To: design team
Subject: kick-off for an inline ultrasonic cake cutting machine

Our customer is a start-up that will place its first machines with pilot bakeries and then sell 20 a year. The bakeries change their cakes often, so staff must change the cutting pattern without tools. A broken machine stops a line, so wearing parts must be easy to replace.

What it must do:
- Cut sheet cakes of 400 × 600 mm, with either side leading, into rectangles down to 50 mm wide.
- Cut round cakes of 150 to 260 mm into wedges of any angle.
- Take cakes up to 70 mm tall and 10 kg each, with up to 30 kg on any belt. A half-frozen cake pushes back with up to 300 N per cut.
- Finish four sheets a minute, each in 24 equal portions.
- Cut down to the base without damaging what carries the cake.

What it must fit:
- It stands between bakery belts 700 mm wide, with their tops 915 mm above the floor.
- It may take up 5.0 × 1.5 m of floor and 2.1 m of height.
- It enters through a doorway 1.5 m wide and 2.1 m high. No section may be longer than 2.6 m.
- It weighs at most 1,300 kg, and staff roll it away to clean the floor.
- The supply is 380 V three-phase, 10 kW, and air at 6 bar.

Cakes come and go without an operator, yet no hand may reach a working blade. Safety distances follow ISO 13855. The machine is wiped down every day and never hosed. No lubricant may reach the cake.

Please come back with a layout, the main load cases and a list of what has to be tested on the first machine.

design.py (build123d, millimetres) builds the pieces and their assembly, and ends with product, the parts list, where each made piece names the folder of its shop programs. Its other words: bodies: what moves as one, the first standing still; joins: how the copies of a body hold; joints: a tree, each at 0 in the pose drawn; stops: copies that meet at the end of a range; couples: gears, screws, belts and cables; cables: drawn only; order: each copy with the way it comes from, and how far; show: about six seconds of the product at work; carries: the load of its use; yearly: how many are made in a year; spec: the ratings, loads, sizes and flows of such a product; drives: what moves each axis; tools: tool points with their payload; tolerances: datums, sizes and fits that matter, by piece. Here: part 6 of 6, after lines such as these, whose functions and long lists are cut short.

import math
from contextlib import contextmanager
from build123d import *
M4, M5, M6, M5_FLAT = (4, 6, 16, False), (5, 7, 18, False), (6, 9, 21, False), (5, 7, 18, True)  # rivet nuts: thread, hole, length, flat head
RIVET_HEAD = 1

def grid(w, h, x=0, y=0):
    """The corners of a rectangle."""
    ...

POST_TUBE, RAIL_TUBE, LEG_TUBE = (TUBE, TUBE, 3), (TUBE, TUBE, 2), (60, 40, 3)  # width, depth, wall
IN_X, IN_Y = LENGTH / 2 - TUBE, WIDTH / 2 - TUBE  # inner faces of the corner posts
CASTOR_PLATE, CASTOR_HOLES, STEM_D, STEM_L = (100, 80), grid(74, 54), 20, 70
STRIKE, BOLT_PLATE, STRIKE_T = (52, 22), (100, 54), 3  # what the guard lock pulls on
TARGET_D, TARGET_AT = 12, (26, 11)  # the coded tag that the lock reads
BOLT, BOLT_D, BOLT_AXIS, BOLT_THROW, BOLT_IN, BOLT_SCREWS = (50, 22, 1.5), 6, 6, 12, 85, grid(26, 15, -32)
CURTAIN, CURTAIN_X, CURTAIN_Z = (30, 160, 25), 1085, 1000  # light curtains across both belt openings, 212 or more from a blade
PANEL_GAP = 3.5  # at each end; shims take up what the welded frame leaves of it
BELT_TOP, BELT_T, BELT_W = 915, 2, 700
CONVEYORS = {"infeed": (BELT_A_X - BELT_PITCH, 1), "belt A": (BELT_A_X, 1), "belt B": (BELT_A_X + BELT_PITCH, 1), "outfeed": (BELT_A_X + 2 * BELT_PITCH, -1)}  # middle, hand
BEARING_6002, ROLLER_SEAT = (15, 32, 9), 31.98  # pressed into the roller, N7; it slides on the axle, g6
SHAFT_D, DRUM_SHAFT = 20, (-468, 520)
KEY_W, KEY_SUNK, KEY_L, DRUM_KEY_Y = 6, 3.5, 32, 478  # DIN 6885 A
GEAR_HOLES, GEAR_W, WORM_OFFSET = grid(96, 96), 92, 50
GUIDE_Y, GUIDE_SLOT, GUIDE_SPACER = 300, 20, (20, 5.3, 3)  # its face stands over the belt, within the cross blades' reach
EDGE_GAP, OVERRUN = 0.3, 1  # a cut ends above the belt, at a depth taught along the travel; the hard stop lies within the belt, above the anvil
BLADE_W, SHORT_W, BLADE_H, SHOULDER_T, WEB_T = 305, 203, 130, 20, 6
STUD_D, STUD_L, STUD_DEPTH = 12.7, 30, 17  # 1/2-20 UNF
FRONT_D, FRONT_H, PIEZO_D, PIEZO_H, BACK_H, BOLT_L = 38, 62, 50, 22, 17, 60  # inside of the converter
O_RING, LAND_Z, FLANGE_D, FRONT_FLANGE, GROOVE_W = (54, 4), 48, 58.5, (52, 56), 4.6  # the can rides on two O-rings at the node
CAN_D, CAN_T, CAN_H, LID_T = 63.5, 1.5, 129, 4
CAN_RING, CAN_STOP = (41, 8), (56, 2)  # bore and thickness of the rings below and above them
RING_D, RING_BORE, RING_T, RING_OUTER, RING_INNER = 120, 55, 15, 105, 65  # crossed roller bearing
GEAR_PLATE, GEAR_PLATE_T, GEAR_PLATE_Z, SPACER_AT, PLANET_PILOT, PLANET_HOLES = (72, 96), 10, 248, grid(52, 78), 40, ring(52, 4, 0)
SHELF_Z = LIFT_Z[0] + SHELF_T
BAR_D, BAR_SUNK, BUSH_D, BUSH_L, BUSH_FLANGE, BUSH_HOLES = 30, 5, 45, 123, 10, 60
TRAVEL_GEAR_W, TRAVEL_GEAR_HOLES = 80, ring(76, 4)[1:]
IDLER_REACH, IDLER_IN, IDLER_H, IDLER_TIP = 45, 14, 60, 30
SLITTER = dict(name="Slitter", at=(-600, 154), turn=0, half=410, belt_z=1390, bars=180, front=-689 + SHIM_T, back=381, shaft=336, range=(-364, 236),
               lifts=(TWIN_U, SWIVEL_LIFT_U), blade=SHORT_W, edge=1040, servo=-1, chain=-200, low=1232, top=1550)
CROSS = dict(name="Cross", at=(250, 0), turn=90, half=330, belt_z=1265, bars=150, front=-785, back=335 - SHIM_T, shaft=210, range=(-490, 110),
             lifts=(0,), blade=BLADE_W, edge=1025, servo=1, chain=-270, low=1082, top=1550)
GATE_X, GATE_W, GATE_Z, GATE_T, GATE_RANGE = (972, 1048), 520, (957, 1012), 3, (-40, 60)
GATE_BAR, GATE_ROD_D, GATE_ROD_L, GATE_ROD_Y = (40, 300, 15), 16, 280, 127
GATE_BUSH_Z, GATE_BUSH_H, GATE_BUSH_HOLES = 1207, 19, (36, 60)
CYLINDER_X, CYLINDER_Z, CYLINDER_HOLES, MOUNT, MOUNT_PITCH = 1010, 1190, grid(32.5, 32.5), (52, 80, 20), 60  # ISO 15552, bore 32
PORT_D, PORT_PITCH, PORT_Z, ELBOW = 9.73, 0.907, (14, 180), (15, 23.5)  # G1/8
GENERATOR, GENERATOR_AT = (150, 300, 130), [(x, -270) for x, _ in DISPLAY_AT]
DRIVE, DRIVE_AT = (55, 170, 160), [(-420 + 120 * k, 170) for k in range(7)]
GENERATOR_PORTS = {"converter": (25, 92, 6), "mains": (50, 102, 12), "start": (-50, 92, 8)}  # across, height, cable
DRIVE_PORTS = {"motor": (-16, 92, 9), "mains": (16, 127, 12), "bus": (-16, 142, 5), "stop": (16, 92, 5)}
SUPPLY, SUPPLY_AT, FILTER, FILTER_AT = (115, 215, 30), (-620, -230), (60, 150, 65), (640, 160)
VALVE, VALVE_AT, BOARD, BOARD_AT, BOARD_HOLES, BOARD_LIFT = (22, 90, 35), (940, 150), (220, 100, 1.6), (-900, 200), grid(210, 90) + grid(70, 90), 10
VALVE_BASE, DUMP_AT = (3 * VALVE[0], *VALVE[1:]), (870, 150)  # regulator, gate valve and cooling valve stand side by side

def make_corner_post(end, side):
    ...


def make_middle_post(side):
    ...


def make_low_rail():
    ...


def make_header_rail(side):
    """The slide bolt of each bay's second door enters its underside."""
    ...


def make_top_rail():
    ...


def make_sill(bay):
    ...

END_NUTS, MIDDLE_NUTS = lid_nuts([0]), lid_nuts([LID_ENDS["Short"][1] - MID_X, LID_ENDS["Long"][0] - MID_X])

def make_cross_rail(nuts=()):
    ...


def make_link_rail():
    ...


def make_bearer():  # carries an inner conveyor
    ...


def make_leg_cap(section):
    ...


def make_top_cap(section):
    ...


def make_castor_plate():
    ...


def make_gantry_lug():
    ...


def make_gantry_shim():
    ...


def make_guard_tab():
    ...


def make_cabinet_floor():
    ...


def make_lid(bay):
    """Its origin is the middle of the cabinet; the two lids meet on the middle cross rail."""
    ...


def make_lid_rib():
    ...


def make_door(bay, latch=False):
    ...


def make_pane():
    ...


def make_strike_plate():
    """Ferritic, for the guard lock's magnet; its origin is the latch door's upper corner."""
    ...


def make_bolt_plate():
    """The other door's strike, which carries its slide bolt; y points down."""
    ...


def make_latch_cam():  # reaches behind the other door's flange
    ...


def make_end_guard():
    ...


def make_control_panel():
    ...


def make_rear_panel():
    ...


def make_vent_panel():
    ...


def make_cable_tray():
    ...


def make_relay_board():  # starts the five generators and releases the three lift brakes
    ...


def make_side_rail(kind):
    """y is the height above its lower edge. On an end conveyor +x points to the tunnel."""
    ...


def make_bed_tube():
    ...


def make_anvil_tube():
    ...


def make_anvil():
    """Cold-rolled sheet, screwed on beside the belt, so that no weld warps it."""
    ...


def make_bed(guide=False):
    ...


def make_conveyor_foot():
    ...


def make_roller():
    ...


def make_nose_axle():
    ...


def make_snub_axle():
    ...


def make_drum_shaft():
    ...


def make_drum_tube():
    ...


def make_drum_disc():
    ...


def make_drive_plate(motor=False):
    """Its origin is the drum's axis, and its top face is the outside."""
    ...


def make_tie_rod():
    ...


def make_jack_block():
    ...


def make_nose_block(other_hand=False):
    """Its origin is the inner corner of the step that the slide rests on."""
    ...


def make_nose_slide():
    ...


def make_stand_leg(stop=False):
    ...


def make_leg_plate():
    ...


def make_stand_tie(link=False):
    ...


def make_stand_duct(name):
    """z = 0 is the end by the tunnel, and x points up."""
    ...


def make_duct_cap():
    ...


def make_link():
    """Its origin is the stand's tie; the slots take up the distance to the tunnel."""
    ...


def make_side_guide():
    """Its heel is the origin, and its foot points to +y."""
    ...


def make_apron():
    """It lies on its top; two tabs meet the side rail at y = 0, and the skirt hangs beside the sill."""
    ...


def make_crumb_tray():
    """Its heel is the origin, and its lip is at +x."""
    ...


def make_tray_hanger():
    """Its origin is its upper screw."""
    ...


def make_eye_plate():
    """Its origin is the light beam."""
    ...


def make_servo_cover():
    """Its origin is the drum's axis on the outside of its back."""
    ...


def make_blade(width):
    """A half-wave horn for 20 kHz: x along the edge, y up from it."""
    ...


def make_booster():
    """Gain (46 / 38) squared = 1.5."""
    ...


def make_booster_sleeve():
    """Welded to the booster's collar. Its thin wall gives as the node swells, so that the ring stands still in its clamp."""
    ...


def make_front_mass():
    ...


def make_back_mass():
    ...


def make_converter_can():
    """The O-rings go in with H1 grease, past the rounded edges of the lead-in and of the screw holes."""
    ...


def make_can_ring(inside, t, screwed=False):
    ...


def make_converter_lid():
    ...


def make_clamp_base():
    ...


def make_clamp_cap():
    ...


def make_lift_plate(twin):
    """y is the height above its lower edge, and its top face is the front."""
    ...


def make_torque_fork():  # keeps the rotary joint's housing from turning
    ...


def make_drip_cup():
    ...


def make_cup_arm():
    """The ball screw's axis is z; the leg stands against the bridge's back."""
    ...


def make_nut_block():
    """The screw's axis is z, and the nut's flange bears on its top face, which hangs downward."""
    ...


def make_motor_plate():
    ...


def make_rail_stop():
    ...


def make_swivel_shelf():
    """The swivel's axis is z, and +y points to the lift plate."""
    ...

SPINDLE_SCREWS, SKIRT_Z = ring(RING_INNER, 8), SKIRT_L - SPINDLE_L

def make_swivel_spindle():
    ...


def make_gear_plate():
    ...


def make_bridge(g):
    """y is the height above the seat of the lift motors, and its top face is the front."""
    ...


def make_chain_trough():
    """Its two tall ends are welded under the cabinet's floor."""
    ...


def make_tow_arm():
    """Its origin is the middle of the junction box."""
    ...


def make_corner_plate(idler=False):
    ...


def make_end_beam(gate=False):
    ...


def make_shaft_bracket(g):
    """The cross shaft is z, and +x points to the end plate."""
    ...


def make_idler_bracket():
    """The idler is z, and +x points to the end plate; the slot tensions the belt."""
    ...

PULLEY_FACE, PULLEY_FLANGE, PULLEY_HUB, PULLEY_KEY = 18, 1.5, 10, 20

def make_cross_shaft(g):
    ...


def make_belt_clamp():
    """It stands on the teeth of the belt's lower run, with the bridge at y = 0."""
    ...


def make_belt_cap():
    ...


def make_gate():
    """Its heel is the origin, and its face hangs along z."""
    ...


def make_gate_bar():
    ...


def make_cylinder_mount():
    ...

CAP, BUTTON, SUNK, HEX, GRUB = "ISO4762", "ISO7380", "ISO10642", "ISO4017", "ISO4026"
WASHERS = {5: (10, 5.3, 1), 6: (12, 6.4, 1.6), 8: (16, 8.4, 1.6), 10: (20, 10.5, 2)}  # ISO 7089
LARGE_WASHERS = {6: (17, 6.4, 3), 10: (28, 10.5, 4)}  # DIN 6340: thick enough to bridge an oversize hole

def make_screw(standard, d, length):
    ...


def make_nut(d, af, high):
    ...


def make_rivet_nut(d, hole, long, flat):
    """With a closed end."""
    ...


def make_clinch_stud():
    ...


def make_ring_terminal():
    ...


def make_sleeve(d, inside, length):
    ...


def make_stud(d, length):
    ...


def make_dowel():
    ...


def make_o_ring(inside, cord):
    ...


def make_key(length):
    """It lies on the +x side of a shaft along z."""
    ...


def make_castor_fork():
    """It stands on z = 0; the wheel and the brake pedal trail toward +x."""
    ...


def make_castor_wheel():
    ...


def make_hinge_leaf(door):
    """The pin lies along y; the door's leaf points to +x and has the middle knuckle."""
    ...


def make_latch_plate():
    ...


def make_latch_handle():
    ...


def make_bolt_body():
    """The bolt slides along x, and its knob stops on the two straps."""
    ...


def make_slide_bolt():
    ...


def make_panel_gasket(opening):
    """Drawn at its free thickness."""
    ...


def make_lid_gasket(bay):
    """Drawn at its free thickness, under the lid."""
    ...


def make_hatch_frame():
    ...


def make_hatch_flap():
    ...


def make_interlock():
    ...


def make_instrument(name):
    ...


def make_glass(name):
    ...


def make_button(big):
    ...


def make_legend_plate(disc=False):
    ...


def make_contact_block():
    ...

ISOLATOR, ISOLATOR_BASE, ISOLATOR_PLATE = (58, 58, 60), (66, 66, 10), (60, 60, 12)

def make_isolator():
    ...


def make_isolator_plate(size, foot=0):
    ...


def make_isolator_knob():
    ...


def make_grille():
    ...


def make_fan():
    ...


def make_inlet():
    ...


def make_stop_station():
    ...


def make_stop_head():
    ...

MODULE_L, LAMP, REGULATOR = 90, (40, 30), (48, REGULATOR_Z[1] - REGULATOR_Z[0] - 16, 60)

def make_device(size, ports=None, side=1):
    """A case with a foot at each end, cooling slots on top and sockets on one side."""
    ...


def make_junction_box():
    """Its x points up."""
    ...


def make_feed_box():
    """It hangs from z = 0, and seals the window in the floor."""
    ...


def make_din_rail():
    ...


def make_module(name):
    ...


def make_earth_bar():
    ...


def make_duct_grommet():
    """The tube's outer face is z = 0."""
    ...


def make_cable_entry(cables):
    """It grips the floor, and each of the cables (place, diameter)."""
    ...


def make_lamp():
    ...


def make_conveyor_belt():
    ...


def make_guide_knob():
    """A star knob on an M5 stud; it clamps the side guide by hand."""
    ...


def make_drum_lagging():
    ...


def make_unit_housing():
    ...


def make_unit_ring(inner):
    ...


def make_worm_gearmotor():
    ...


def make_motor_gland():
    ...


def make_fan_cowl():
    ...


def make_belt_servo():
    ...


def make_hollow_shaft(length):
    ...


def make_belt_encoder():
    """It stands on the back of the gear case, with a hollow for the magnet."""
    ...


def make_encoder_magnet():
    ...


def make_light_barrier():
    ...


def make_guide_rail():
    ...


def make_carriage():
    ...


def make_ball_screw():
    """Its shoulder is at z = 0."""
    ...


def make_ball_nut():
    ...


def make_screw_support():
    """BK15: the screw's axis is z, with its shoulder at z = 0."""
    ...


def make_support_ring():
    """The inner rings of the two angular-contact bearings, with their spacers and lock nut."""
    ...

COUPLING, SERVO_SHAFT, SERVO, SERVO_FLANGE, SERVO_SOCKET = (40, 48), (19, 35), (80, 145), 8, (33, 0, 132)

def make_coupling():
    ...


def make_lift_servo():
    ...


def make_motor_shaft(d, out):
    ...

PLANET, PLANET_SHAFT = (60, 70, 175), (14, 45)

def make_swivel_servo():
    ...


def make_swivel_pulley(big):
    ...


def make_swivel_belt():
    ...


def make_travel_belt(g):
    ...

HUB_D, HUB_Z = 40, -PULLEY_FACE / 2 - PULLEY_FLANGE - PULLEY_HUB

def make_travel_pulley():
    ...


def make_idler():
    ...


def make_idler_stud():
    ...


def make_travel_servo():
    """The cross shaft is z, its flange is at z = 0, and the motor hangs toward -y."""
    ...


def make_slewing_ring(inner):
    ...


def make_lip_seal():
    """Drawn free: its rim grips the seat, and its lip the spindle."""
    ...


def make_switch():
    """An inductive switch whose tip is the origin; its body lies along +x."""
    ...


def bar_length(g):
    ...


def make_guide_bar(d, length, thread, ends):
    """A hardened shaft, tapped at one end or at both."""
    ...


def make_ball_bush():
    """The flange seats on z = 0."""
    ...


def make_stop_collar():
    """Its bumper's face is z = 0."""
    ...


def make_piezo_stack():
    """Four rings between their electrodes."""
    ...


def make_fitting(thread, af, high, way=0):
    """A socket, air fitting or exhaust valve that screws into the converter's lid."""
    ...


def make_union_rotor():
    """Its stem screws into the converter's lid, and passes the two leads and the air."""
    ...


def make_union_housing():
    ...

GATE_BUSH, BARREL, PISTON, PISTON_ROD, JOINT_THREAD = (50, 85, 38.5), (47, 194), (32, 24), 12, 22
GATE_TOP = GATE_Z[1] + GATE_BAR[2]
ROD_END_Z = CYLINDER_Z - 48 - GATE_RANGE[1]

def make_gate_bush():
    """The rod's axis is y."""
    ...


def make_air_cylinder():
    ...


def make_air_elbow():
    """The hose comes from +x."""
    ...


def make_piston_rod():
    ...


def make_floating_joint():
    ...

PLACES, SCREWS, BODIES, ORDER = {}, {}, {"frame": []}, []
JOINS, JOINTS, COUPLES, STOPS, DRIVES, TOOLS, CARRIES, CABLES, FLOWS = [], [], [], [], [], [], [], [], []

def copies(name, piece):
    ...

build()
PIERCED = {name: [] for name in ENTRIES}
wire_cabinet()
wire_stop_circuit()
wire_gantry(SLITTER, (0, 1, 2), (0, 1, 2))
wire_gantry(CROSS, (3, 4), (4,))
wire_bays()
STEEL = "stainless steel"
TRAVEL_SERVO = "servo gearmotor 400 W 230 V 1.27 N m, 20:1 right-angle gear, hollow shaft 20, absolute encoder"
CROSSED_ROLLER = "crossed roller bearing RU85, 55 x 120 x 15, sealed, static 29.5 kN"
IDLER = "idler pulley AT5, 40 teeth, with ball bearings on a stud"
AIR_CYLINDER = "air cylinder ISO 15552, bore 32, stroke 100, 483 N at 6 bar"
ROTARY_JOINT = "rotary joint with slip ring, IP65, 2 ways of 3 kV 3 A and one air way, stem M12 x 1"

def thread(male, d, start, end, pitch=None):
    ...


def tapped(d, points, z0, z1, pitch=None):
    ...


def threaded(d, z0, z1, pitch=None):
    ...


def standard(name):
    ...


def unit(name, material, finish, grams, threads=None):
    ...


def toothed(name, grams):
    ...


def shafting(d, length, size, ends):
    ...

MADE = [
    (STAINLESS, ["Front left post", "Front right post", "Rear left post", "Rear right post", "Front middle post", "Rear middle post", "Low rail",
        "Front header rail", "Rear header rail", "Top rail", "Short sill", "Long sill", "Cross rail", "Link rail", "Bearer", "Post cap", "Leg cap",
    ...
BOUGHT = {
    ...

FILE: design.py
    "Swivel pulley": unit("timing pulley AT5, 60 teeth, 32 mm belt, bore 48 with a recess 78 H7 x 3, 8 holes on 65", "aluminium", "aluminium", 520),
    "Swivel pinion": unit("timing pulley AT5, 20 teeth, 32 mm belt, with clamp bush, bore 14", "aluminium", "aluminium", 65),
    "Swivel belt": toothed("timing belt AT5, 32 wide, endless, 400 long", 42),
    "Swivel outer ring": unit(CROSSED_ROLLER, "bearing steel 100Cr6", "bright steel", 631),
    "Swivel inner ring": unit(CROSSED_ROLLER, "bearing steel 100Cr6", "bright steel", 369, tapped(5, SPINDLE_SCREWS, RING_T, 0)),
    "Lip seal": unit("rotary shaft seal 55 x 72 x 8, type A, nbr", "rubber NBR", "black rubber", 22),
    "Gear spacer": unit("spacer sleeve 6.4 x 12 x 75, aluminium", "aluminium", "aluminium", 16),
    "Proximity switch": unit("inductive proximity switch, 24 V PNP, 4 mm on all metals", "PBT-GF30", "orange plastic", 25),
    "Slitter bar": shafting(BAR_D, bar_length(SLITTER), 12, 2),
    "Cross bar": shafting(BAR_D, bar_length(CROSS), 12, 2),
    "Gate rod": shafting(GATE_ROD_D, GATE_ROD_L, 8, 1),
    "Ball bush": unit("long flanged linear ball bush LMF30LUU, nickel-plated, with seals and H1 grease, 2490 N", "bearing steel 100Cr6", "nickel", 750),
    "Stop collar": unit("clamp collar 30 x 54 x 15 with urethane bumper", "aluminium", "black paint", 70),
    "Travel servo": unit(TRAVEL_SERVO, "aluminium", "black paint", 3300),
    "Travel servo sleeve": unit(TRAVEL_SERVO, "steel", "bright steel", 390),
    "Travel pulley": unit("timing pulley AT5, 40 teeth, 16 mm belt, bore 20, keyway", "aluminium", "aluminium", 180, [thread(False, 5, (0, HUB_D / 2, HUB_Z + PULLEY_HUB / 2), (0, SHAFT_D / 2, HUB_Z + PULLEY_HUB / 2))]),
    "Idler stud": unit(IDLER, "steel", "bright steel", 70, tapped(10, [(0, 0)], -IDLER_IN, 20 - IDLER_IN)),
    "Idler": unit(IDLER, "aluminium", "aluminium", 190),
    "Slitter belt": toothed("timing belt AT5, 16 wide, cut to 2155", 115),
    "Cross belt": toothed("timing belt AT5, 16 wide, cut to 2100", 112),
    "Stack stud": unit("stud 1/2-20 UNF x 30, grade 12.9", "alloy steel 42CrMo4", "blackened steel", 26, threaded(STUD_D, 0, -STUD_L)),
    "Piezo stack": unit("four piezo rings PZT-8, 50 x 17 x 5, with linked electrodes and an insulating sleeve, 1000 W", "ceramic", "#c9b48a paint", 290),
    "HV socket": unit("high-voltage coaxial socket SHV, M12 x 1, 3.5 kV", "brass", "nickel", 18, threaded(12, 0, -LID_T, 1)),
    "Air fitting": unit("push-in fitting M5 for 4 mm tube", "brass", "nickel", 5, threaded(5, 0, -LID_T)),
    "Exhaust valve": unit("one-way exhaust vent M5, IP67", "brass", "nickel", 3, threaded(5, 0, -LID_T)),
    "Rotary joint rotor": unit(ROTARY_JOINT, STEEL, STEEL, 90, threaded(12, 0, -LID_T, 1)),
    "Rotary joint housing": unit(ROTARY_JOINT, "aluminium", "aluminium", 80),
    "Gate bush": unit("housed linear ball bush 16, long, block 50 x 85 x 38.5, 1230 N", "aluminium", "aluminium", 400, tapped(5, grid(*GATE_BUSH_HOLES), 0, 12)),
    "Air cylinder": unit(AIR_CYLINDER, "aluminium", "aluminium", 570,
                         tapped(6, CYLINDER_HOLES, 0, 16) + [thread(False, PORT_D, (-BARREL[0] / 2, 0, z), (8 - BARREL[0] / 2, 0, z), PORT_PITCH) for z in PORT_Z]),
    "Air elbow": unit("push-in elbow G1/8 with flow control, 8 mm tube, 10 bar", "brass", "nickel", 18, threaded(PORT_D, 0, -6, PORT_PITCH)),
    "Piston rod": unit(AIR_CYLINDER, STEEL, "chrome", 200, threaded(10, ROD_END_Z - CYLINDER_Z, ROD_END_Z - CYLINDER_Z + JOINT_THREAD, 1.25)),
    "Floating joint": unit("floating joint M10 x 1.25 to M10", "steel", "blackened steel", 210,
                           threaded(10, 0, 1 - GATE_BAR[2]) + tapped(10, [(0, 0)], ROD_END_Z + JOINT_THREAD - GATE_TOP, ROD_END_Z - GATE_TOP - 2, 1.25)),
}

if __name__ == "__main__":
    assembly = Compound(children=[
        *copies("Front left post", make_corner_post(-1, -1)),  # Front left post
        *copies("Front right post", make_corner_post(1, -1)),  # Front right post
        *copies("Rear left post", make_corner_post(-1, 1)),  # Rear left post
        *copies("Rear right post", make_corner_post(1, 1)),  # Rear right post
        *copies("Front middle post", make_middle_post(-1)),  # Front middle post
        *copies("Rear middle post", make_middle_post(1)),  # Rear middle post
        *copies("Low rail", make_low_rail()),  # Low rail
        *copies("Front header rail", make_header_rail(-1)),  # Front header rail

        *copies("Rear header rail", make_header_rail(1)),  # Rear header rail
        *copies("Top rail", make_top_rail()),  # Top rail
        *copies("Short sill", make_sill("Short")),  # Short sill
        *copies("Long sill", make_sill("Long")),  # Long sill
        *copies("Cross rail", make_cross_rail()),  # Cross rail
        *copies("Top end rail", make_cross_rail(END_NUTS)),  # Top end rail
        *copies("Top middle rail", make_cross_rail(MIDDLE_NUTS)),  # Top middle rail
        *copies("Link rail", make_link_rail()),  # Link rail
        *copies("Bearer", make_bearer()),  # Bearer
        *copies("Post cap", make_leg_cap(POST_TUBE)),  # Post cap
        *copies("Leg cap", make_leg_cap(LEG_TUBE)),  # Leg cap
        *copies("Post top cap", make_top_cap(POST_TUBE)),  # Post top cap
        *copies("Leg top cap", make_top_cap(LEG_TUBE)),  # Leg top cap
        *copies("Castor plate", make_castor_plate()),  # Castor plate
        *copies("Gantry lug", make_gantry_lug()),  # Gantry lug
        *copies("Gantry shim", make_gantry_shim()),  # Gantry shim
        *copies("Guard tab", make_guard_tab()),  # Guard tab
        *copies("Cabinet floor", make_cabinet_floor()),  # Cabinet floor
        *copies("Short lid", make_lid("Short")),  # Short lid
        *copies("Long lid", make_lid("Long")),  # Long lid
        *copies("Lid rib", make_lid_rib()),  # Lid rib
        *copies("Short door", make_door("Short")),  # Short door
        *copies("Short latch door", make_door("Short", latch=True)),  # Short latch door
        *copies("Long door", make_door("Long")),  # Long door
        *copies("Long latch door", make_door("Long", latch=True)),  # Long latch door
        *copies("Pane", make_pane()),  # Pane
        *copies("Strike plate", make_strike_plate()),  # Strike plate
        *copies("Bolt plate", make_bolt_plate()),  # Bolt plate
        *copies("Latch cam", make_latch_cam()),  # Latch cam
        *copies("End guard", make_end_guard()),  # End guard
        *copies("Control panel", make_control_panel()),  # Control panel
        *copies("Rear panel", make_rear_panel()),  # Rear panel
        *copies("Vent panel", make_vent_panel()),  # Vent panel
        *copies("Cable tray", make_cable_tray()),  # Cable tray
        *copies("Relay board", make_relay_board()),  # Relay board
        *copies("Inner side rail", make_side_rail("inner")),  # Inner side rail
        *copies("Infeed side rail", make_side_rail("infeed")),  # Infeed side rail
        *copies("Outfeed side rail", make_side_rail("outfeed")),  # Outfeed side rail
        *copies("Bed tube", make_bed_tube()),  # Bed tube
        *copies("Anvil tube", make_anvil_tube()),  # Anvil tube
        *copies("Anvil", make_anvil()),  # Anvil
        *copies("Infeed bed", make_bed(guide=True)),  # Infeed bed
        *copies("Outfeed bed", make_bed()),  # Outfeed bed
        *copies("Conveyor foot", make_conveyor_foot()),  # Conveyor foot
        *copies("Roller", make_roller()),  # Roller
        *copies("Nose axle", make_nose_axle()),  # Nose axle
        *copies("Snub axle", make_snub_axle()),  # Snub axle
        *copies("Drum shaft", make_drum_shaft()),  # Drum shaft
        *copies("Drum tube", make_drum_tube()),  # Drum tube
        *copies("Drum disc", make_drum_disc()),  # Drum disc
        *copies("Drive side plate", make_drive_plate()),  # Drive side plate
        *copies("Motor side plate", make_drive_plate(motor=True)),  # Motor side plate
        *copies("Tie rod", make_tie_rod()),  # Tie rod
        *copies("Jack block", make_jack_block()),  # Jack block
        *copies("Nose block", make_nose_block()),  # Nose block
        *copies("Mirrored nose block", make_nose_block(other_hand=True)),  # Mirrored nose block
        *copies("Nose slide", make_nose_slide()),  # Nose slide
        *copies("Stand leg", make_stand_leg()),  # Stand leg
        *copies("Stop leg", make_stand_leg(stop=True)),  # Stop leg
        *copies("Leg plate", make_leg_plate()),  # Leg plate
        *copies("Stand tie", make_stand_tie()),  # Stand tie
        *copies("Link tie", make_stand_tie(link=True)),  # Link tie
        *copies("Infeed duct", make_stand_duct("infeed")),  # Infeed duct
        *copies("Outfeed duct", make_stand_duct("outfeed")),  # Outfeed duct
        *copies("Duct cap", make_duct_cap()),  # Duct cap
        *copies("Link", make_link()),  # Link
        *copies("Side guide", make_side_guide()),  # Side guide
        *copies("Apron", make_apron()),  # Apron
        *copies("Crumb tray", make_crumb_tray()),  # Crumb tray
        *copies("Tray hanger", make_tray_hanger()),  # Tray hanger
        *copies("Eye plate", make_eye_plate()),  # Eye plate
        *copies("Servo cover", make_servo_cover()),  # Servo cover
        *copies("Blade", make_blade(BLADE_W)),  # Blade
        *copies("Short blade", make_blade(SHORT_W)),  # Short blade
        *copies("Booster", make_booster()),  # Booster
        *copies("Booster sleeve", make_booster_sleeve()),  # Booster sleeve
        *copies("Front mass", make_front_mass()),  # Front mass
        *copies("Back mass", make_back_mass()),  # Back mass
        *copies("Converter can", make_converter_can()),  # Converter can
        *copies("Can ring", make_can_ring(*CAN_RING, screwed=True)),  # Can ring
        *copies("Can stop", make_can_ring(*CAN_STOP)),  # Can stop
        *copies("Converter lid", make_converter_lid()),  # Converter lid
        *copies("Clamp base", make_clamp_base()),  # Clamp base
        *copies("Clamp cap", make_clamp_cap()),  # Clamp cap
        *copies("Twin lift plate", make_lift_plate(BLADE_W)),  # Twin lift plate
        *copies("Short lift plate", make_lift_plate(SHORT_W)),  # Short lift plate
        *copies("Swivel lift plate", make_lift_plate(0)),  # Swivel lift plate
        *copies("Torque fork", make_torque_fork()),  # Torque fork
        *copies("Drip cup", make_drip_cup()),  # Drip cup
        *copies("Cup arm", make_cup_arm()),  # Cup arm
        *copies("Nut block", make_nut_block()),  # Nut block
        *copies("Motor plate", make_motor_plate()),  # Motor plate
        *copies("Rail stop", make_rail_stop()),  # Rail stop
        *copies("Swivel shelf", make_swivel_shelf()),  # Swivel shelf
        *copies("Swivel spindle", make_swivel_spindle()),  # Swivel spindle
        *copies("Gear plate", make_gear_plate()),  # Gear plate
        *copies("Slitter bridge", make_bridge(SLITTER)),  # Slitter bridge
        *copies("Cross bridge", make_bridge(CROSS)),  # Cross bridge
        *copies("Chain trough", make_chain_trough()),  # Chain trough
        *copies("Tow arm", make_tow_arm()),  # Tow arm
        *copies("Corner plate", make_corner_plate()),  # Corner plate
        *copies("Idler plate", make_corner_plate(idler=True)),  # Idler plate
        *copies("Rear beam", make_end_beam()),  # Rear beam
        *copies("Gate beam", make_end_beam(gate=True)),  # Gate beam
        *copies("Slitter bracket", make_shaft_bracket(SLITTER)),  # Slitter bracket
        *copies("Cross bracket", make_shaft_bracket(CROSS)),  # Cross bracket
        *copies("Idler bracket", make_idler_bracket()),  # Idler bracket
        *copies("Slitter shaft", make_cross_shaft(SLITTER)),  # Slitter shaft
        *copies("Cross shaft", make_cross_shaft(CROSS)),  # Cross shaft
        *copies("Belt clamp", make_belt_clamp()),  # Belt clamp
        *copies("Belt cap", make_belt_cap()),  # Belt cap
        *copies("Gate", make_gate()),  # Gate
        *copies("Gate bar", make_gate_bar()),  # Gate bar
        *copies("Cylinder mount", make_cylinder_mount()),  # Cylinder mount
        *copies("Castor fork", make_castor_fork()),  # Castor fork
        *copies("Castor wheel", make_castor_wheel()),  # Castor wheel
        *copies("Castor stem", make_stud(STEM_D, STEM_L)),  # Castor stem
        *copies("Lock nut", make_nut(20, 30, 18)),  # Lock nut
        *copies("Pane nut", make_nut(4, 7, 5)),  # Pane nut
        *copies("Nut", make_nut(5, 8, 4.7)),  # Nut
        *copies("Jack nut", make_nut(6, 10, 5.2)),  # Jack nut
        *copies("Nose nut", make_nut(5, 8, 2.5)),  # Nose nut
        *copies("Washer M5", make_sleeve(*WASHERS[5])),  # Washer M5
        *copies("Washer M6", make_sleeve(*WASHERS[6])),  # Washer M6
        *copies("Washer M8", make_sleeve(*WASHERS[8])),  # Washer M8
        *copies("Washer M10", make_sleeve(*WASHERS[10])),  # Washer M10
        *copies("Large washer M6", make_sleeve(*LARGE_WASHERS[6])),  # Large washer M6
        *copies("Large washer M10", make_sleeve(*LARGE_WASHERS[10])),  # Large washer M10
        *copies("Sealing washer", make_sleeve(*WASHERS[5])),  # Sealing washer
        *copies("Panel shim", make_sleeve(*WASHERS[5][:2], PANEL_GAP - RIVET_HEAD)),  # Panel shim
        *copies("Guide spacer", make_sleeve(*GUIDE_SPACER)),  # Guide spacer
        *copies("Dowel", make_dowel()),  # Dowel
        *copies("O-ring", make_o_ring(*O_RING)),  # O-ring
        *copies("Rivet nut M4", make_rivet_nut(*M4)),  # Rivet nut M4
        *copies("Rivet nut M5", make_rivet_nut(*M5)),  # Rivet nut M5
        *copies("Rivet nut M6", make_rivet_nut(*M6)),  # Rivet nut M6
        *copies("Flat rivet nut M5", make_rivet_nut(*M5_FLAT)),  # Flat rivet nut M5
        *copies("Earth stud", make_clinch_stud()),  # Earth stud
        *copies("Ring terminal", make_ring_terminal()),  # Ring terminal
        *copies("Long gasket", make_panel_gasket(2 * IN_X)),  # Long gasket
        *copies("End gasket", make_panel_gasket(2 * IN_Y)),  # End gasket
        *copies("Short lid gasket", make_lid_gasket("Short")),  # Short lid gasket
        *copies("Long lid gasket", make_lid_gasket("Long")),  # Long lid gasket
        *copies("Hatch frame", make_hatch_frame()),  # Hatch frame
        *copies("Hatch flap", make_hatch_flap()),  # Hatch flap
        *copies("Bolt body", make_bolt_body()),  # Bolt body
        *copies("Slide bolt", make_slide_bolt()),  # Slide bolt
        *copies("Light curtain", make_device(CURTAIN)),  # Light curtain
        *copies("Converter bolt", make_screw(CAP, 16, BOLT_L)),  # Converter bolt
        *copies("Guard washer", make_sleeve(24, 6.4, 1.6)),  # Guard washer
        *copies("Hinge post leaf", make_hinge_leaf(door=False)),  # Hinge post leaf
        *copies("Hinge door leaf", make_hinge_leaf(door=True)),  # Hinge door leaf
        *copies("Latch plate", make_latch_plate()),  # Latch plate
        *copies("Latch handle", make_latch_handle()),  # Latch handle
        *copies("Guard lock", make_interlock()),  # Guard lock
        *copies("Lock target", make_stud(TARGET_D, STRIKE_T)),  # Lock target
        *copies("Speed controller", make_instrument("Speed controller")),  # Speed controller
        *copies("Speed controller glass", make_glass("Speed controller")),  # Speed controller glass
        *copies("Generator display", make_instrument("Generator display")),  # Generator display
        *copies("Generator display glass", make_glass("Generator display")),  # Generator display glass
        *copies("Touchscreen", make_instrument("Touchscreen")),  # Touchscreen
        *copies("Touchscreen glass", make_glass("Touchscreen")),  # Touchscreen glass
        *copies("Green button", make_button(big=False)),  # Green button
        *copies("Red button", make_button(big=False)),  # Red button
        *copies("Start button", make_button(big=True)),  # Start button
        *copies("Emergency stop", make_button(big=True)),  # Emergency stop
        *copies("Legend plate", make_legend_plate()),  # Legend plate
        *copies("Stop legend", make_legend_plate(disc=True)),  # Stop legend
        *copies("Contact block", make_contact_block()),  # Contact block
        *copies("Isolator", make_isolator()),  # Isolator
        *copies("Isolator base", make_isolator_plate(ISOLATOR_BASE)),  # Isolator base
        *copies("Isolator plate", make_isolator_plate(ISOLATOR_PLATE, ISOLATOR_BASE[2])),  # Isolator plate
        *copies("Isolator knob", make_isolator_knob()),  # Isolator knob
        *copies("Vent grille", make_grille()),  # Vent grille
        *copies("Fan", make_fan()),  # Fan
        *copies("Mains inlet", make_inlet()),  # Mains inlet
        *copies("Stop station", make_stop_station()),  # Stop station
        *copies("Stop station head", make_stop_head()),  # Stop station head
        *copies("Generator", make_device(GENERATOR, GENERATOR_PORTS)),  # Generator
        *copies("Servo drive", make_device(DRIVE, DRIVE_PORTS, -1)),  # Servo drive
        *copies("Power supply", make_device(SUPPLY)),  # Power supply
        *copies("Mains filter", make_device(FILTER)),  # Mains filter
        *copies("Gate valve", make_device(VALVE_BASE)),  # Gate valve
        *copies("Dump valve", make_device(VALVE)),  # Dump valve
        *copies("Air regulator", make_device(REGULATOR)),  # Air regulator
        *copies("Junction box", make_junction_box()),  # Junction box
        *copies("Feed box", make_feed_box()),  # Feed box
        *copies("DIN rail", make_din_rail()),  # DIN rail
        *copies("Fuse module", make_module("Fuse module")),  # Fuse module
        *copies("Circuit breaker", make_module("Circuit breaker")),  # Circuit breaker
        *copies("Branch breaker", make_module("Branch breaker")),  # Branch breaker
        *copies("Supply breaker", make_module("Supply breaker")),  # Supply breaker
        *copies("Contactor", make_module("Contactor")),  # Contactor
        *copies("Safety relay", make_module("Safety relay")),  # Safety relay
        *copies("Motion controller", make_module("Motion controller")),  # Motion controller
        *copies("Earth bar", make_earth_bar()),  # Earth bar
        *copies("Duct grommet", make_duct_grommet()),  # Duct grommet
        *copies("Rear cable entry", make_cable_entry(PIERCED["rear"])),  # Rear cable entry
        *copies("Front cable entry", make_cable_entry(PIERCED["front"])),  # Front cable entry
        *copies("Gate cable entry", make_cable_entry(PIERCED["gate"])),  # Gate cable entry
        *copies("Lamp", make_lamp()),  # Lamp
        *copies("Board spacer", make_sleeve(6, 3.2, BOARD_LIFT)),  # Board spacer
        *copies("Conveyor belt", make_conveyor_belt()),  # Conveyor belt
        *copies("Guide knob", make_guide_knob()),  # Guide knob
        *copies("Drum lagging", make_drum_lagging()),  # Drum lagging
        *copies("Roller bearing outer ring", make_sleeve(BEARING_6002[1], 20.5, BEARING_6002[2])),  # Roller bearing outer ring
        *copies("Roller bearing inner ring", make_sleeve(20.4, BEARING_6002[0], BEARING_6002[2])),  # Roller bearing inner ring
        *copies("Bearing housing", make_unit_housing()),  # Bearing housing
        *copies("Bearing outer ring", make_unit_ring(inner=False)),  # Bearing outer ring
        *copies("Bearing inner ring", make_unit_ring(inner=True)),  # Bearing inner ring
        *copies("Key 6x6x32", make_key(KEY_L)),  # Key 6x6x32
        *copies("Key 6x6x20", make_key(PULLEY_KEY)),  # Key 6x6x20
        *copies("Worm gearmotor", make_worm_gearmotor()),  # Worm gearmotor
        *copies("Gearmotor sleeve", make_hollow_shaft(GEAR_W)),  # Gearmotor sleeve
        *copies("Gearmotor cowl", make_fan_cowl()),  # Gearmotor cowl
        *copies("Gearmotor gland", make_motor_gland()),  # Gearmotor gland
        *copies("Belt servo", make_belt_servo()),  # Belt servo
        *copies("Belt servo sleeve", make_hollow_shaft(GEAR_W)),  # Belt servo sleeve
        *copies("Belt encoder", make_belt_encoder()),  # Belt encoder
        *copies("Encoder magnet", make_encoder_magnet()),  # Encoder magnet
        *copies("Light barrier", make_light_barrier()),  # Light barrier
        *copies("Guide rail", make_guide_rail()),  # Guide rail
        *copies("Carriage", make_carriage()),  # Carriage
        *copies("Ball screw", make_ball_screw()),  # Ball screw
        *copies("Ball nut", make_ball_nut()),  # Ball nut
        *copies("Screw support", make_screw_support()),  # Screw support
        *copies("Support rings", make_support_ring()),  # Support rings
        *copies("Coupling", make_coupling()),  # Coupling
        *copies("Lift servo", make_lift_servo()),  # Lift servo
        *copies("Lift servo shaft", make_motor_shaft(*SERVO_SHAFT)),  # Lift servo shaft
        *copies("Swivel servo", make_swivel_servo()),  # Swivel servo
        *copies("Swivel servo shaft", make_motor_shaft(*PLANET_SHAFT)),  # Swivel servo shaft
        *copies("Swivel pulley", make_swivel_pulley(big=True)),  # Swivel pulley
        *copies("Swivel pinion", make_swivel_pulley(big=False)),  # Swivel pinion
        *copies("Swivel belt", make_swivel_belt()),  # Swivel belt
        *copies("Swivel outer ring", make_slewing_ring(inner=False)),  # Swivel outer ring
        *copies("Swivel inner ring", make_slewing_ring(inner=True)),  # Swivel inner ring
        *copies("Lip seal", make_lip_seal()),  # Lip seal
        *copies("Gear spacer", make_sleeve(12, 6.4, GEAR_PLATE_Z - SHELF_Z)),  # Gear spacer
        *copies("Proximity switch", make_switch()),  # Proximity switch
        *copies("Slitter bar", make_guide_bar(BAR_D, bar_length(SLITTER), 12, 2)),  # Slitter bar
        *copies("Cross bar", make_guide_bar(BAR_D, bar_length(CROSS), 12, 2)),  # Cross bar
        *copies("Gate rod", make_guide_bar(GATE_ROD_D, GATE_ROD_L, 8, 1)),  # Gate rod
        *copies("Ball bush", make_ball_bush()),  # Ball bush
        *copies("Stop collar", make_stop_collar()),  # Stop collar
        *copies("Travel servo", make_travel_servo()),  # Travel servo
        *copies("Travel servo sleeve", make_hollow_shaft(TRAVEL_GEAR_W)),  # Travel servo sleeve
        *copies("Travel pulley", make_travel_pulley()),  # Travel pulley
        *copies("Idler stud", make_idler_stud()),  # Idler stud
        *copies("Idler", make_idler()),  # Idler
        *copies("Slitter belt", make_travel_belt(SLITTER)),  # Slitter belt
        *copies("Cross belt", make_travel_belt(CROSS)),  # Cross belt
        *copies("Stack stud", make_stud(STUD_D, STUD_L)),  # Stack stud
        *copies("Piezo stack", make_piezo_stack()),  # Piezo stack
        *copies("HV socket", make_fitting(12, 17, 18)),  # HV socket
        *copies("Air fitting", make_fitting(5, 10, 16, way=2)),  # Air fitting
        *copies("Exhaust valve", make_fitting(5, 8, 7, way=2)),  # Exhaust valve
        *copies("Rotary joint rotor", make_union_rotor()),  # Rotary joint rotor
        *copies("Rotary joint housing", make_union_housing()),  # Rotary joint housing
        *copies("Gate bush", make_gate_bush()),  # Gate bush
        *copies("Air cylinder", make_air_cylinder()),  # Air cylinder
        *copies("Air elbow", make_air_elbow()),  # Air elbow
        *copies("Piston rod", make_piston_rod()),  # Piston rod
        *copies("Floating joint", make_floating_joint()),  # Floating joint
        *copies("Countersunk screw M5x12", make_screw(SUNK, 5, 12)),  # Countersunk screw M5x12
        *copies("Countersunk screw M5x16", make_screw(SUNK, 5, 16)),  # Countersunk screw M5x16
        *copies("Countersunk screw M5x25", make_screw(SUNK, 5, 25)),  # Countersunk screw M5x25
        *copies("Countersunk screw M6x20", make_screw(SUNK, 6, 20)),  # Countersunk screw M6x20
        *copies("Countersunk screw M6x25", make_screw(SUNK, 6, 25)),  # Countersunk screw M6x25
        *copies("Countersunk screw M8x30", make_screw(SUNK, 8, 30)),  # Countersunk screw M8x30
        *copies("Countersunk screw M12x30", make_screw(SUNK, 12, 30)),  # Countersunk screw M12x30
        *copies("Hexagon bolt M5x16", make_screw(HEX, 5, 16)),  # Hexagon bolt M5x16
        *copies("Hexagon bolt M5x30", make_screw(HEX, 5, 30)),  # Hexagon bolt M5x30
        *copies("Hexagon bolt M6x16", make_screw(HEX, 6, 16)),  # Hexagon bolt M6x16
        *copies("Hexagon bolt M6x25", make_screw(HEX, 6, 25)),  # Hexagon bolt M6x25
        *copies("Hexagon bolt M6x80", make_screw(HEX, 6, 80)),  # Hexagon bolt M6x80
        *copies("Hexagon bolt M8x16", make_screw(HEX, 8, 16)),  # Hexagon bolt M8x16
        *copies("Hexagon bolt M8x20", make_screw(HEX, 8, 20)),  # Hexagon bolt M8x20
        *copies("Hexagon bolt M8x30", make_screw(HEX, 8, 30)),  # Hexagon bolt M8x30
        *copies("Hexagon bolt M10x25", make_screw(HEX, 10, 25)),  # Hexagon bolt M10x25
        *copies("Hexagon bolt M10x30", make_screw(HEX, 10, 30)),  # Hexagon bolt M10x30
        *copies("Set screw M5x10", make_screw(GRUB, 5, 10)),  # Set screw M5x10
        *copies("Set screw M6x6", make_screw(GRUB, 6, 6)),  # Set screw M6x6
        *copies("Cap screw M3x5", make_screw(CAP, 3, 5)),  # Cap screw M3x5
        *copies("Cap screw M3x16", make_screw(CAP, 3, 16)),  # Cap screw M3x16
        *copies("Cap screw M4x6", make_screw(CAP, 4, 6)),  # Cap screw M4x6
        *copies("Cap screw M4x8", make_screw(CAP, 4, 8)),  # Cap screw M4x8
        *copies("Cap screw M4x35", make_screw(CAP, 4, 35)),  # Cap screw M4x35
        *copies("Cap screw M4x45", make_screw(CAP, 4, 45)),  # Cap screw M4x45
        *copies("Cap screw M5x10", make_screw(CAP, 5, 10)),  # Cap screw M5x10
        *copies("Cap screw M5x12", make_screw(CAP, 5, 12)),  # Cap screw M5x12
        *copies("Cap screw M5x16", make_screw(CAP, 5, 16)),  # Cap screw M5x16
        *copies("Cap screw M5x20", make_screw(CAP, 5, 20)),  # Cap screw M5x20
        *copies("Cap screw M5x65", make_screw(CAP, 5, 65)),  # Cap screw M5x65
        *copies("Cap screw M6x12", make_screw(CAP, 6, 12)),  # Cap screw M6x12
        *copies("Cap screw M6x20", make_screw(CAP, 6, 20)),  # Cap screw M6x20
        *copies("Cap screw M6x25", make_screw(CAP, 6, 25)),  # Cap screw M6x25
        *copies("Cap screw M6x30", make_screw(CAP, 6, 30)),  # Cap screw M6x30
        *copies("Cap screw M6x35", make_screw(CAP, 6, 35)),  # Cap screw M6x35
        *copies("Cap screw M6x50", make_screw(CAP, 6, 50)),  # Cap screw M6x50
        *copies("Cap screw M6x90", make_screw(CAP, 6, 90)),  # Cap screw M6x90
        *copies("Cap screw M6x100", make_screw(CAP, 6, 100)),  # Cap screw M6x100
        *copies("Cap screw M8x12", make_screw(CAP, 8, 12)),  # Cap screw M8x12
        *copies("Cap screw M8x30", make_screw(CAP, 8, 30)),  # Cap screw M8x30
        *copies("Cap screw M8x90", make_screw(CAP, 8, 90)),  # Cap screw M8x90
        *copies("Button screw M4x8", make_screw(BUTTON, 4, 8)),  # Button screw M4x8
        *copies("Button screw M4x12", make_screw(BUTTON, 4, 12)),  # Button screw M4x12
        *copies("Button screw M4x20", make_screw(BUTTON, 4, 20)),  # Button screw M4x20
        *copies("Button screw M5x20", make_screw(BUTTON, 5, 20)),  # Button screw M5x20
        *copies("Button screw M6x12", make_screw(BUTTON, 6, 12)),  # Button screw M6x12
        *copies("Button screw M6x16", make_screw(BUTTON, 6, 16)),  # Button screw M6x16
    ])

LIFTS = {"slitter lift": SLITTER, "swivel lift": SLITTER, "cross lift": CROSS}


def edges(height):
    """All cutting edges at a height above the belt."""
    return {name: round(BELT_TOP + height - g["edge"], 1) for name, g in LIFTS.items()}


def belts(degrees):
    return {name: degrees for name in CONVEYORS}


product = {
    "name": "Inline two-station ultrasonic cake cutter",
    "yearly": 20,
    "pieces": {
        **{name: {"folder": name.lower().replace(" ", "_"), **stuff} for stuff, names in MADE for name in names},
        **BOUGHT,
        **{name: standard("{} M{}x{}".format(*size)) for name, size in SCREWS.items()},
    },
    "bodies": BODIES,
    "joins": JOINS,
    "joints": JOINTS,
    "stops": STOPS,
    "couples": COUPLES,
    "drives": DRIVES,
    "tools": TOOLS,
    "carries": CARRIES,
    # Each clamp base, and the shelf, is screwed to its lift plate and levelled on a surface plate; the dowel holes are then drilled and reamed
    # through both. The pieces are marked, and stay a set through anodising and assembly.
    "tolerances": {"together": [["Twin lift plate", "Clamp base"], ["Short lift plate", "Clamp base"], ["Swivel lift plate", "Swivel shelf"]]},
    # Rails: 380 V 3P+N+E 32 A from the inlet, through the isolator, breaker C32, filter and two safety contactors in series to three breakers C20 on a busbar
    #   (black, 16: 5 x 6 mm2). Frame, panels and lids each have a lead to the earth bar.
    #   Each C20 feeds one row (black, 12: 5 x 2.5 mm2), whose 220 V units take the phases in turn. On L1, L2 and L3: generators 10, 10 and 5 A;
    #   servo drives 11, 11 and 16.5 A (17 A peak each); inverters 2.5 A each. That is 24 A a phase at most.
    #   24 V 14.6 A from the supply, behind the filter and a breaker C6, through the fuse module, 2 to 4 A a channel (grey): two fans, two lamps, the PLC with
    #   its touchscreen, and the safety relay with guard locks, light curtains, contactors, relay board and both valves.
    #   Air at 5 bar from the filter regulator, through the dump valve (blue) to the valve base, where it works the pilots. The base's sealed regulator gives
    #   1.5 bar to the gate's 5/2 valve and its two white hoses, and to the cooling of the five converters.
    # Motors: drives 1 to 3 slitter lift, swivel lift and swivel; 4 slitter traverse; 5 cross lift; 6 cross travel; 7 belt B. Each orange hybrid cable carries
    #   the phases and the absolute encoder. Inverters 1 to 3 feed the infeed, belt A and outfeed motors (black, 8, along the rear rail and through the stands).
    # Converters: one coaxial lead each from its generator, through the energy chain; the swivel's ends at the rotary joint.
    # Brakes: relays K6 to K8 of the relay board, 24 V 0.4 A each; K1 to K5 start the generators. The PLC drives all eight.
    # Inputs of the PLC: six proximity switches, two light barriers, belt A's encoder (grey, 5), the start and stop buttons, and the safety relay's state by the bus.
    # Inputs of the safety relay: three emergency stops, four guard locks and two light curtains in two channels, the reset button and the contactors' mirror contacts.
    # Blade stop: the curtains are never muted. While a cake or a hand breaks one, drives 1 to 6 are in safe stop, and the relay board and the gate's valve are
    #   dead: generators off, brakes shut, gate up. The belts run on, so cakes pass between cuts; the blades are free again when both curtains are clear.
    #   Curtain 8 ms, relay 12 ms and braking 70 ms at 2,000 mm/s ask for 180 mm (ISO 13855); the nearest blade is 212 away.
    # Full stop: an emergency stop or a door also stops drive 7, drops both contactors and vents the air, until the reset button is pressed.
    "cables": CABLES,
    "order": ORDER,
    "show": [
        {"move": {"front short latch": 90, "front long latch": 90}, "seconds": 0.15},
        {"move": {"front short latch door": 80, "front long latch door": 110}, "seconds": 0.3},
        {"move": {"front short bolt": BOLT_THROW, "front long bolt": BOLT_THROW}, "seconds": 0.1},
        {"move": {"front short door": 110, "front long door": 80}, "seconds": 0.3},
        {"move": {**belts(240), "stop gate": GATE_RANGE[0], "slitter traverse": -130, "cross travel": -300}, "seconds": 0.9},
        {"move": edges(EDGE_GAP), "seconds": 0.4},
        {"move": edges(130), "seconds": 0.4},
        {"move": {"slitter traverse": -30, "cross travel": -200, "swivel": 60}, "seconds": 0.4},
        {"move": edges(EDGE_GAP), "seconds": 0.4},
        {"move": edges(130), "seconds": 0.4},
        {"move": {"slitter traverse": 70, "cross travel": -100, "swivel": 120}, "seconds": 0.4},
        {"move": edges(EDGE_GAP), "seconds": 0.4},
        {"move": {**edges(170), "stop gate": GATE_RANGE[1]}, "seconds": 0.5},
        {"move": {**belts(540), "slitter traverse": 0, "cross travel": 0, "swivel": 0}, "seconds": 1},
    ],
    # The flows are the converters' cooling air; the gate's air stays within hoses and bought units.
    "spec": {"grams": 1000000, "size": [4440, 1340, 1907], "volts": 380, "watts": 10000, "flows": FLOWS},
}
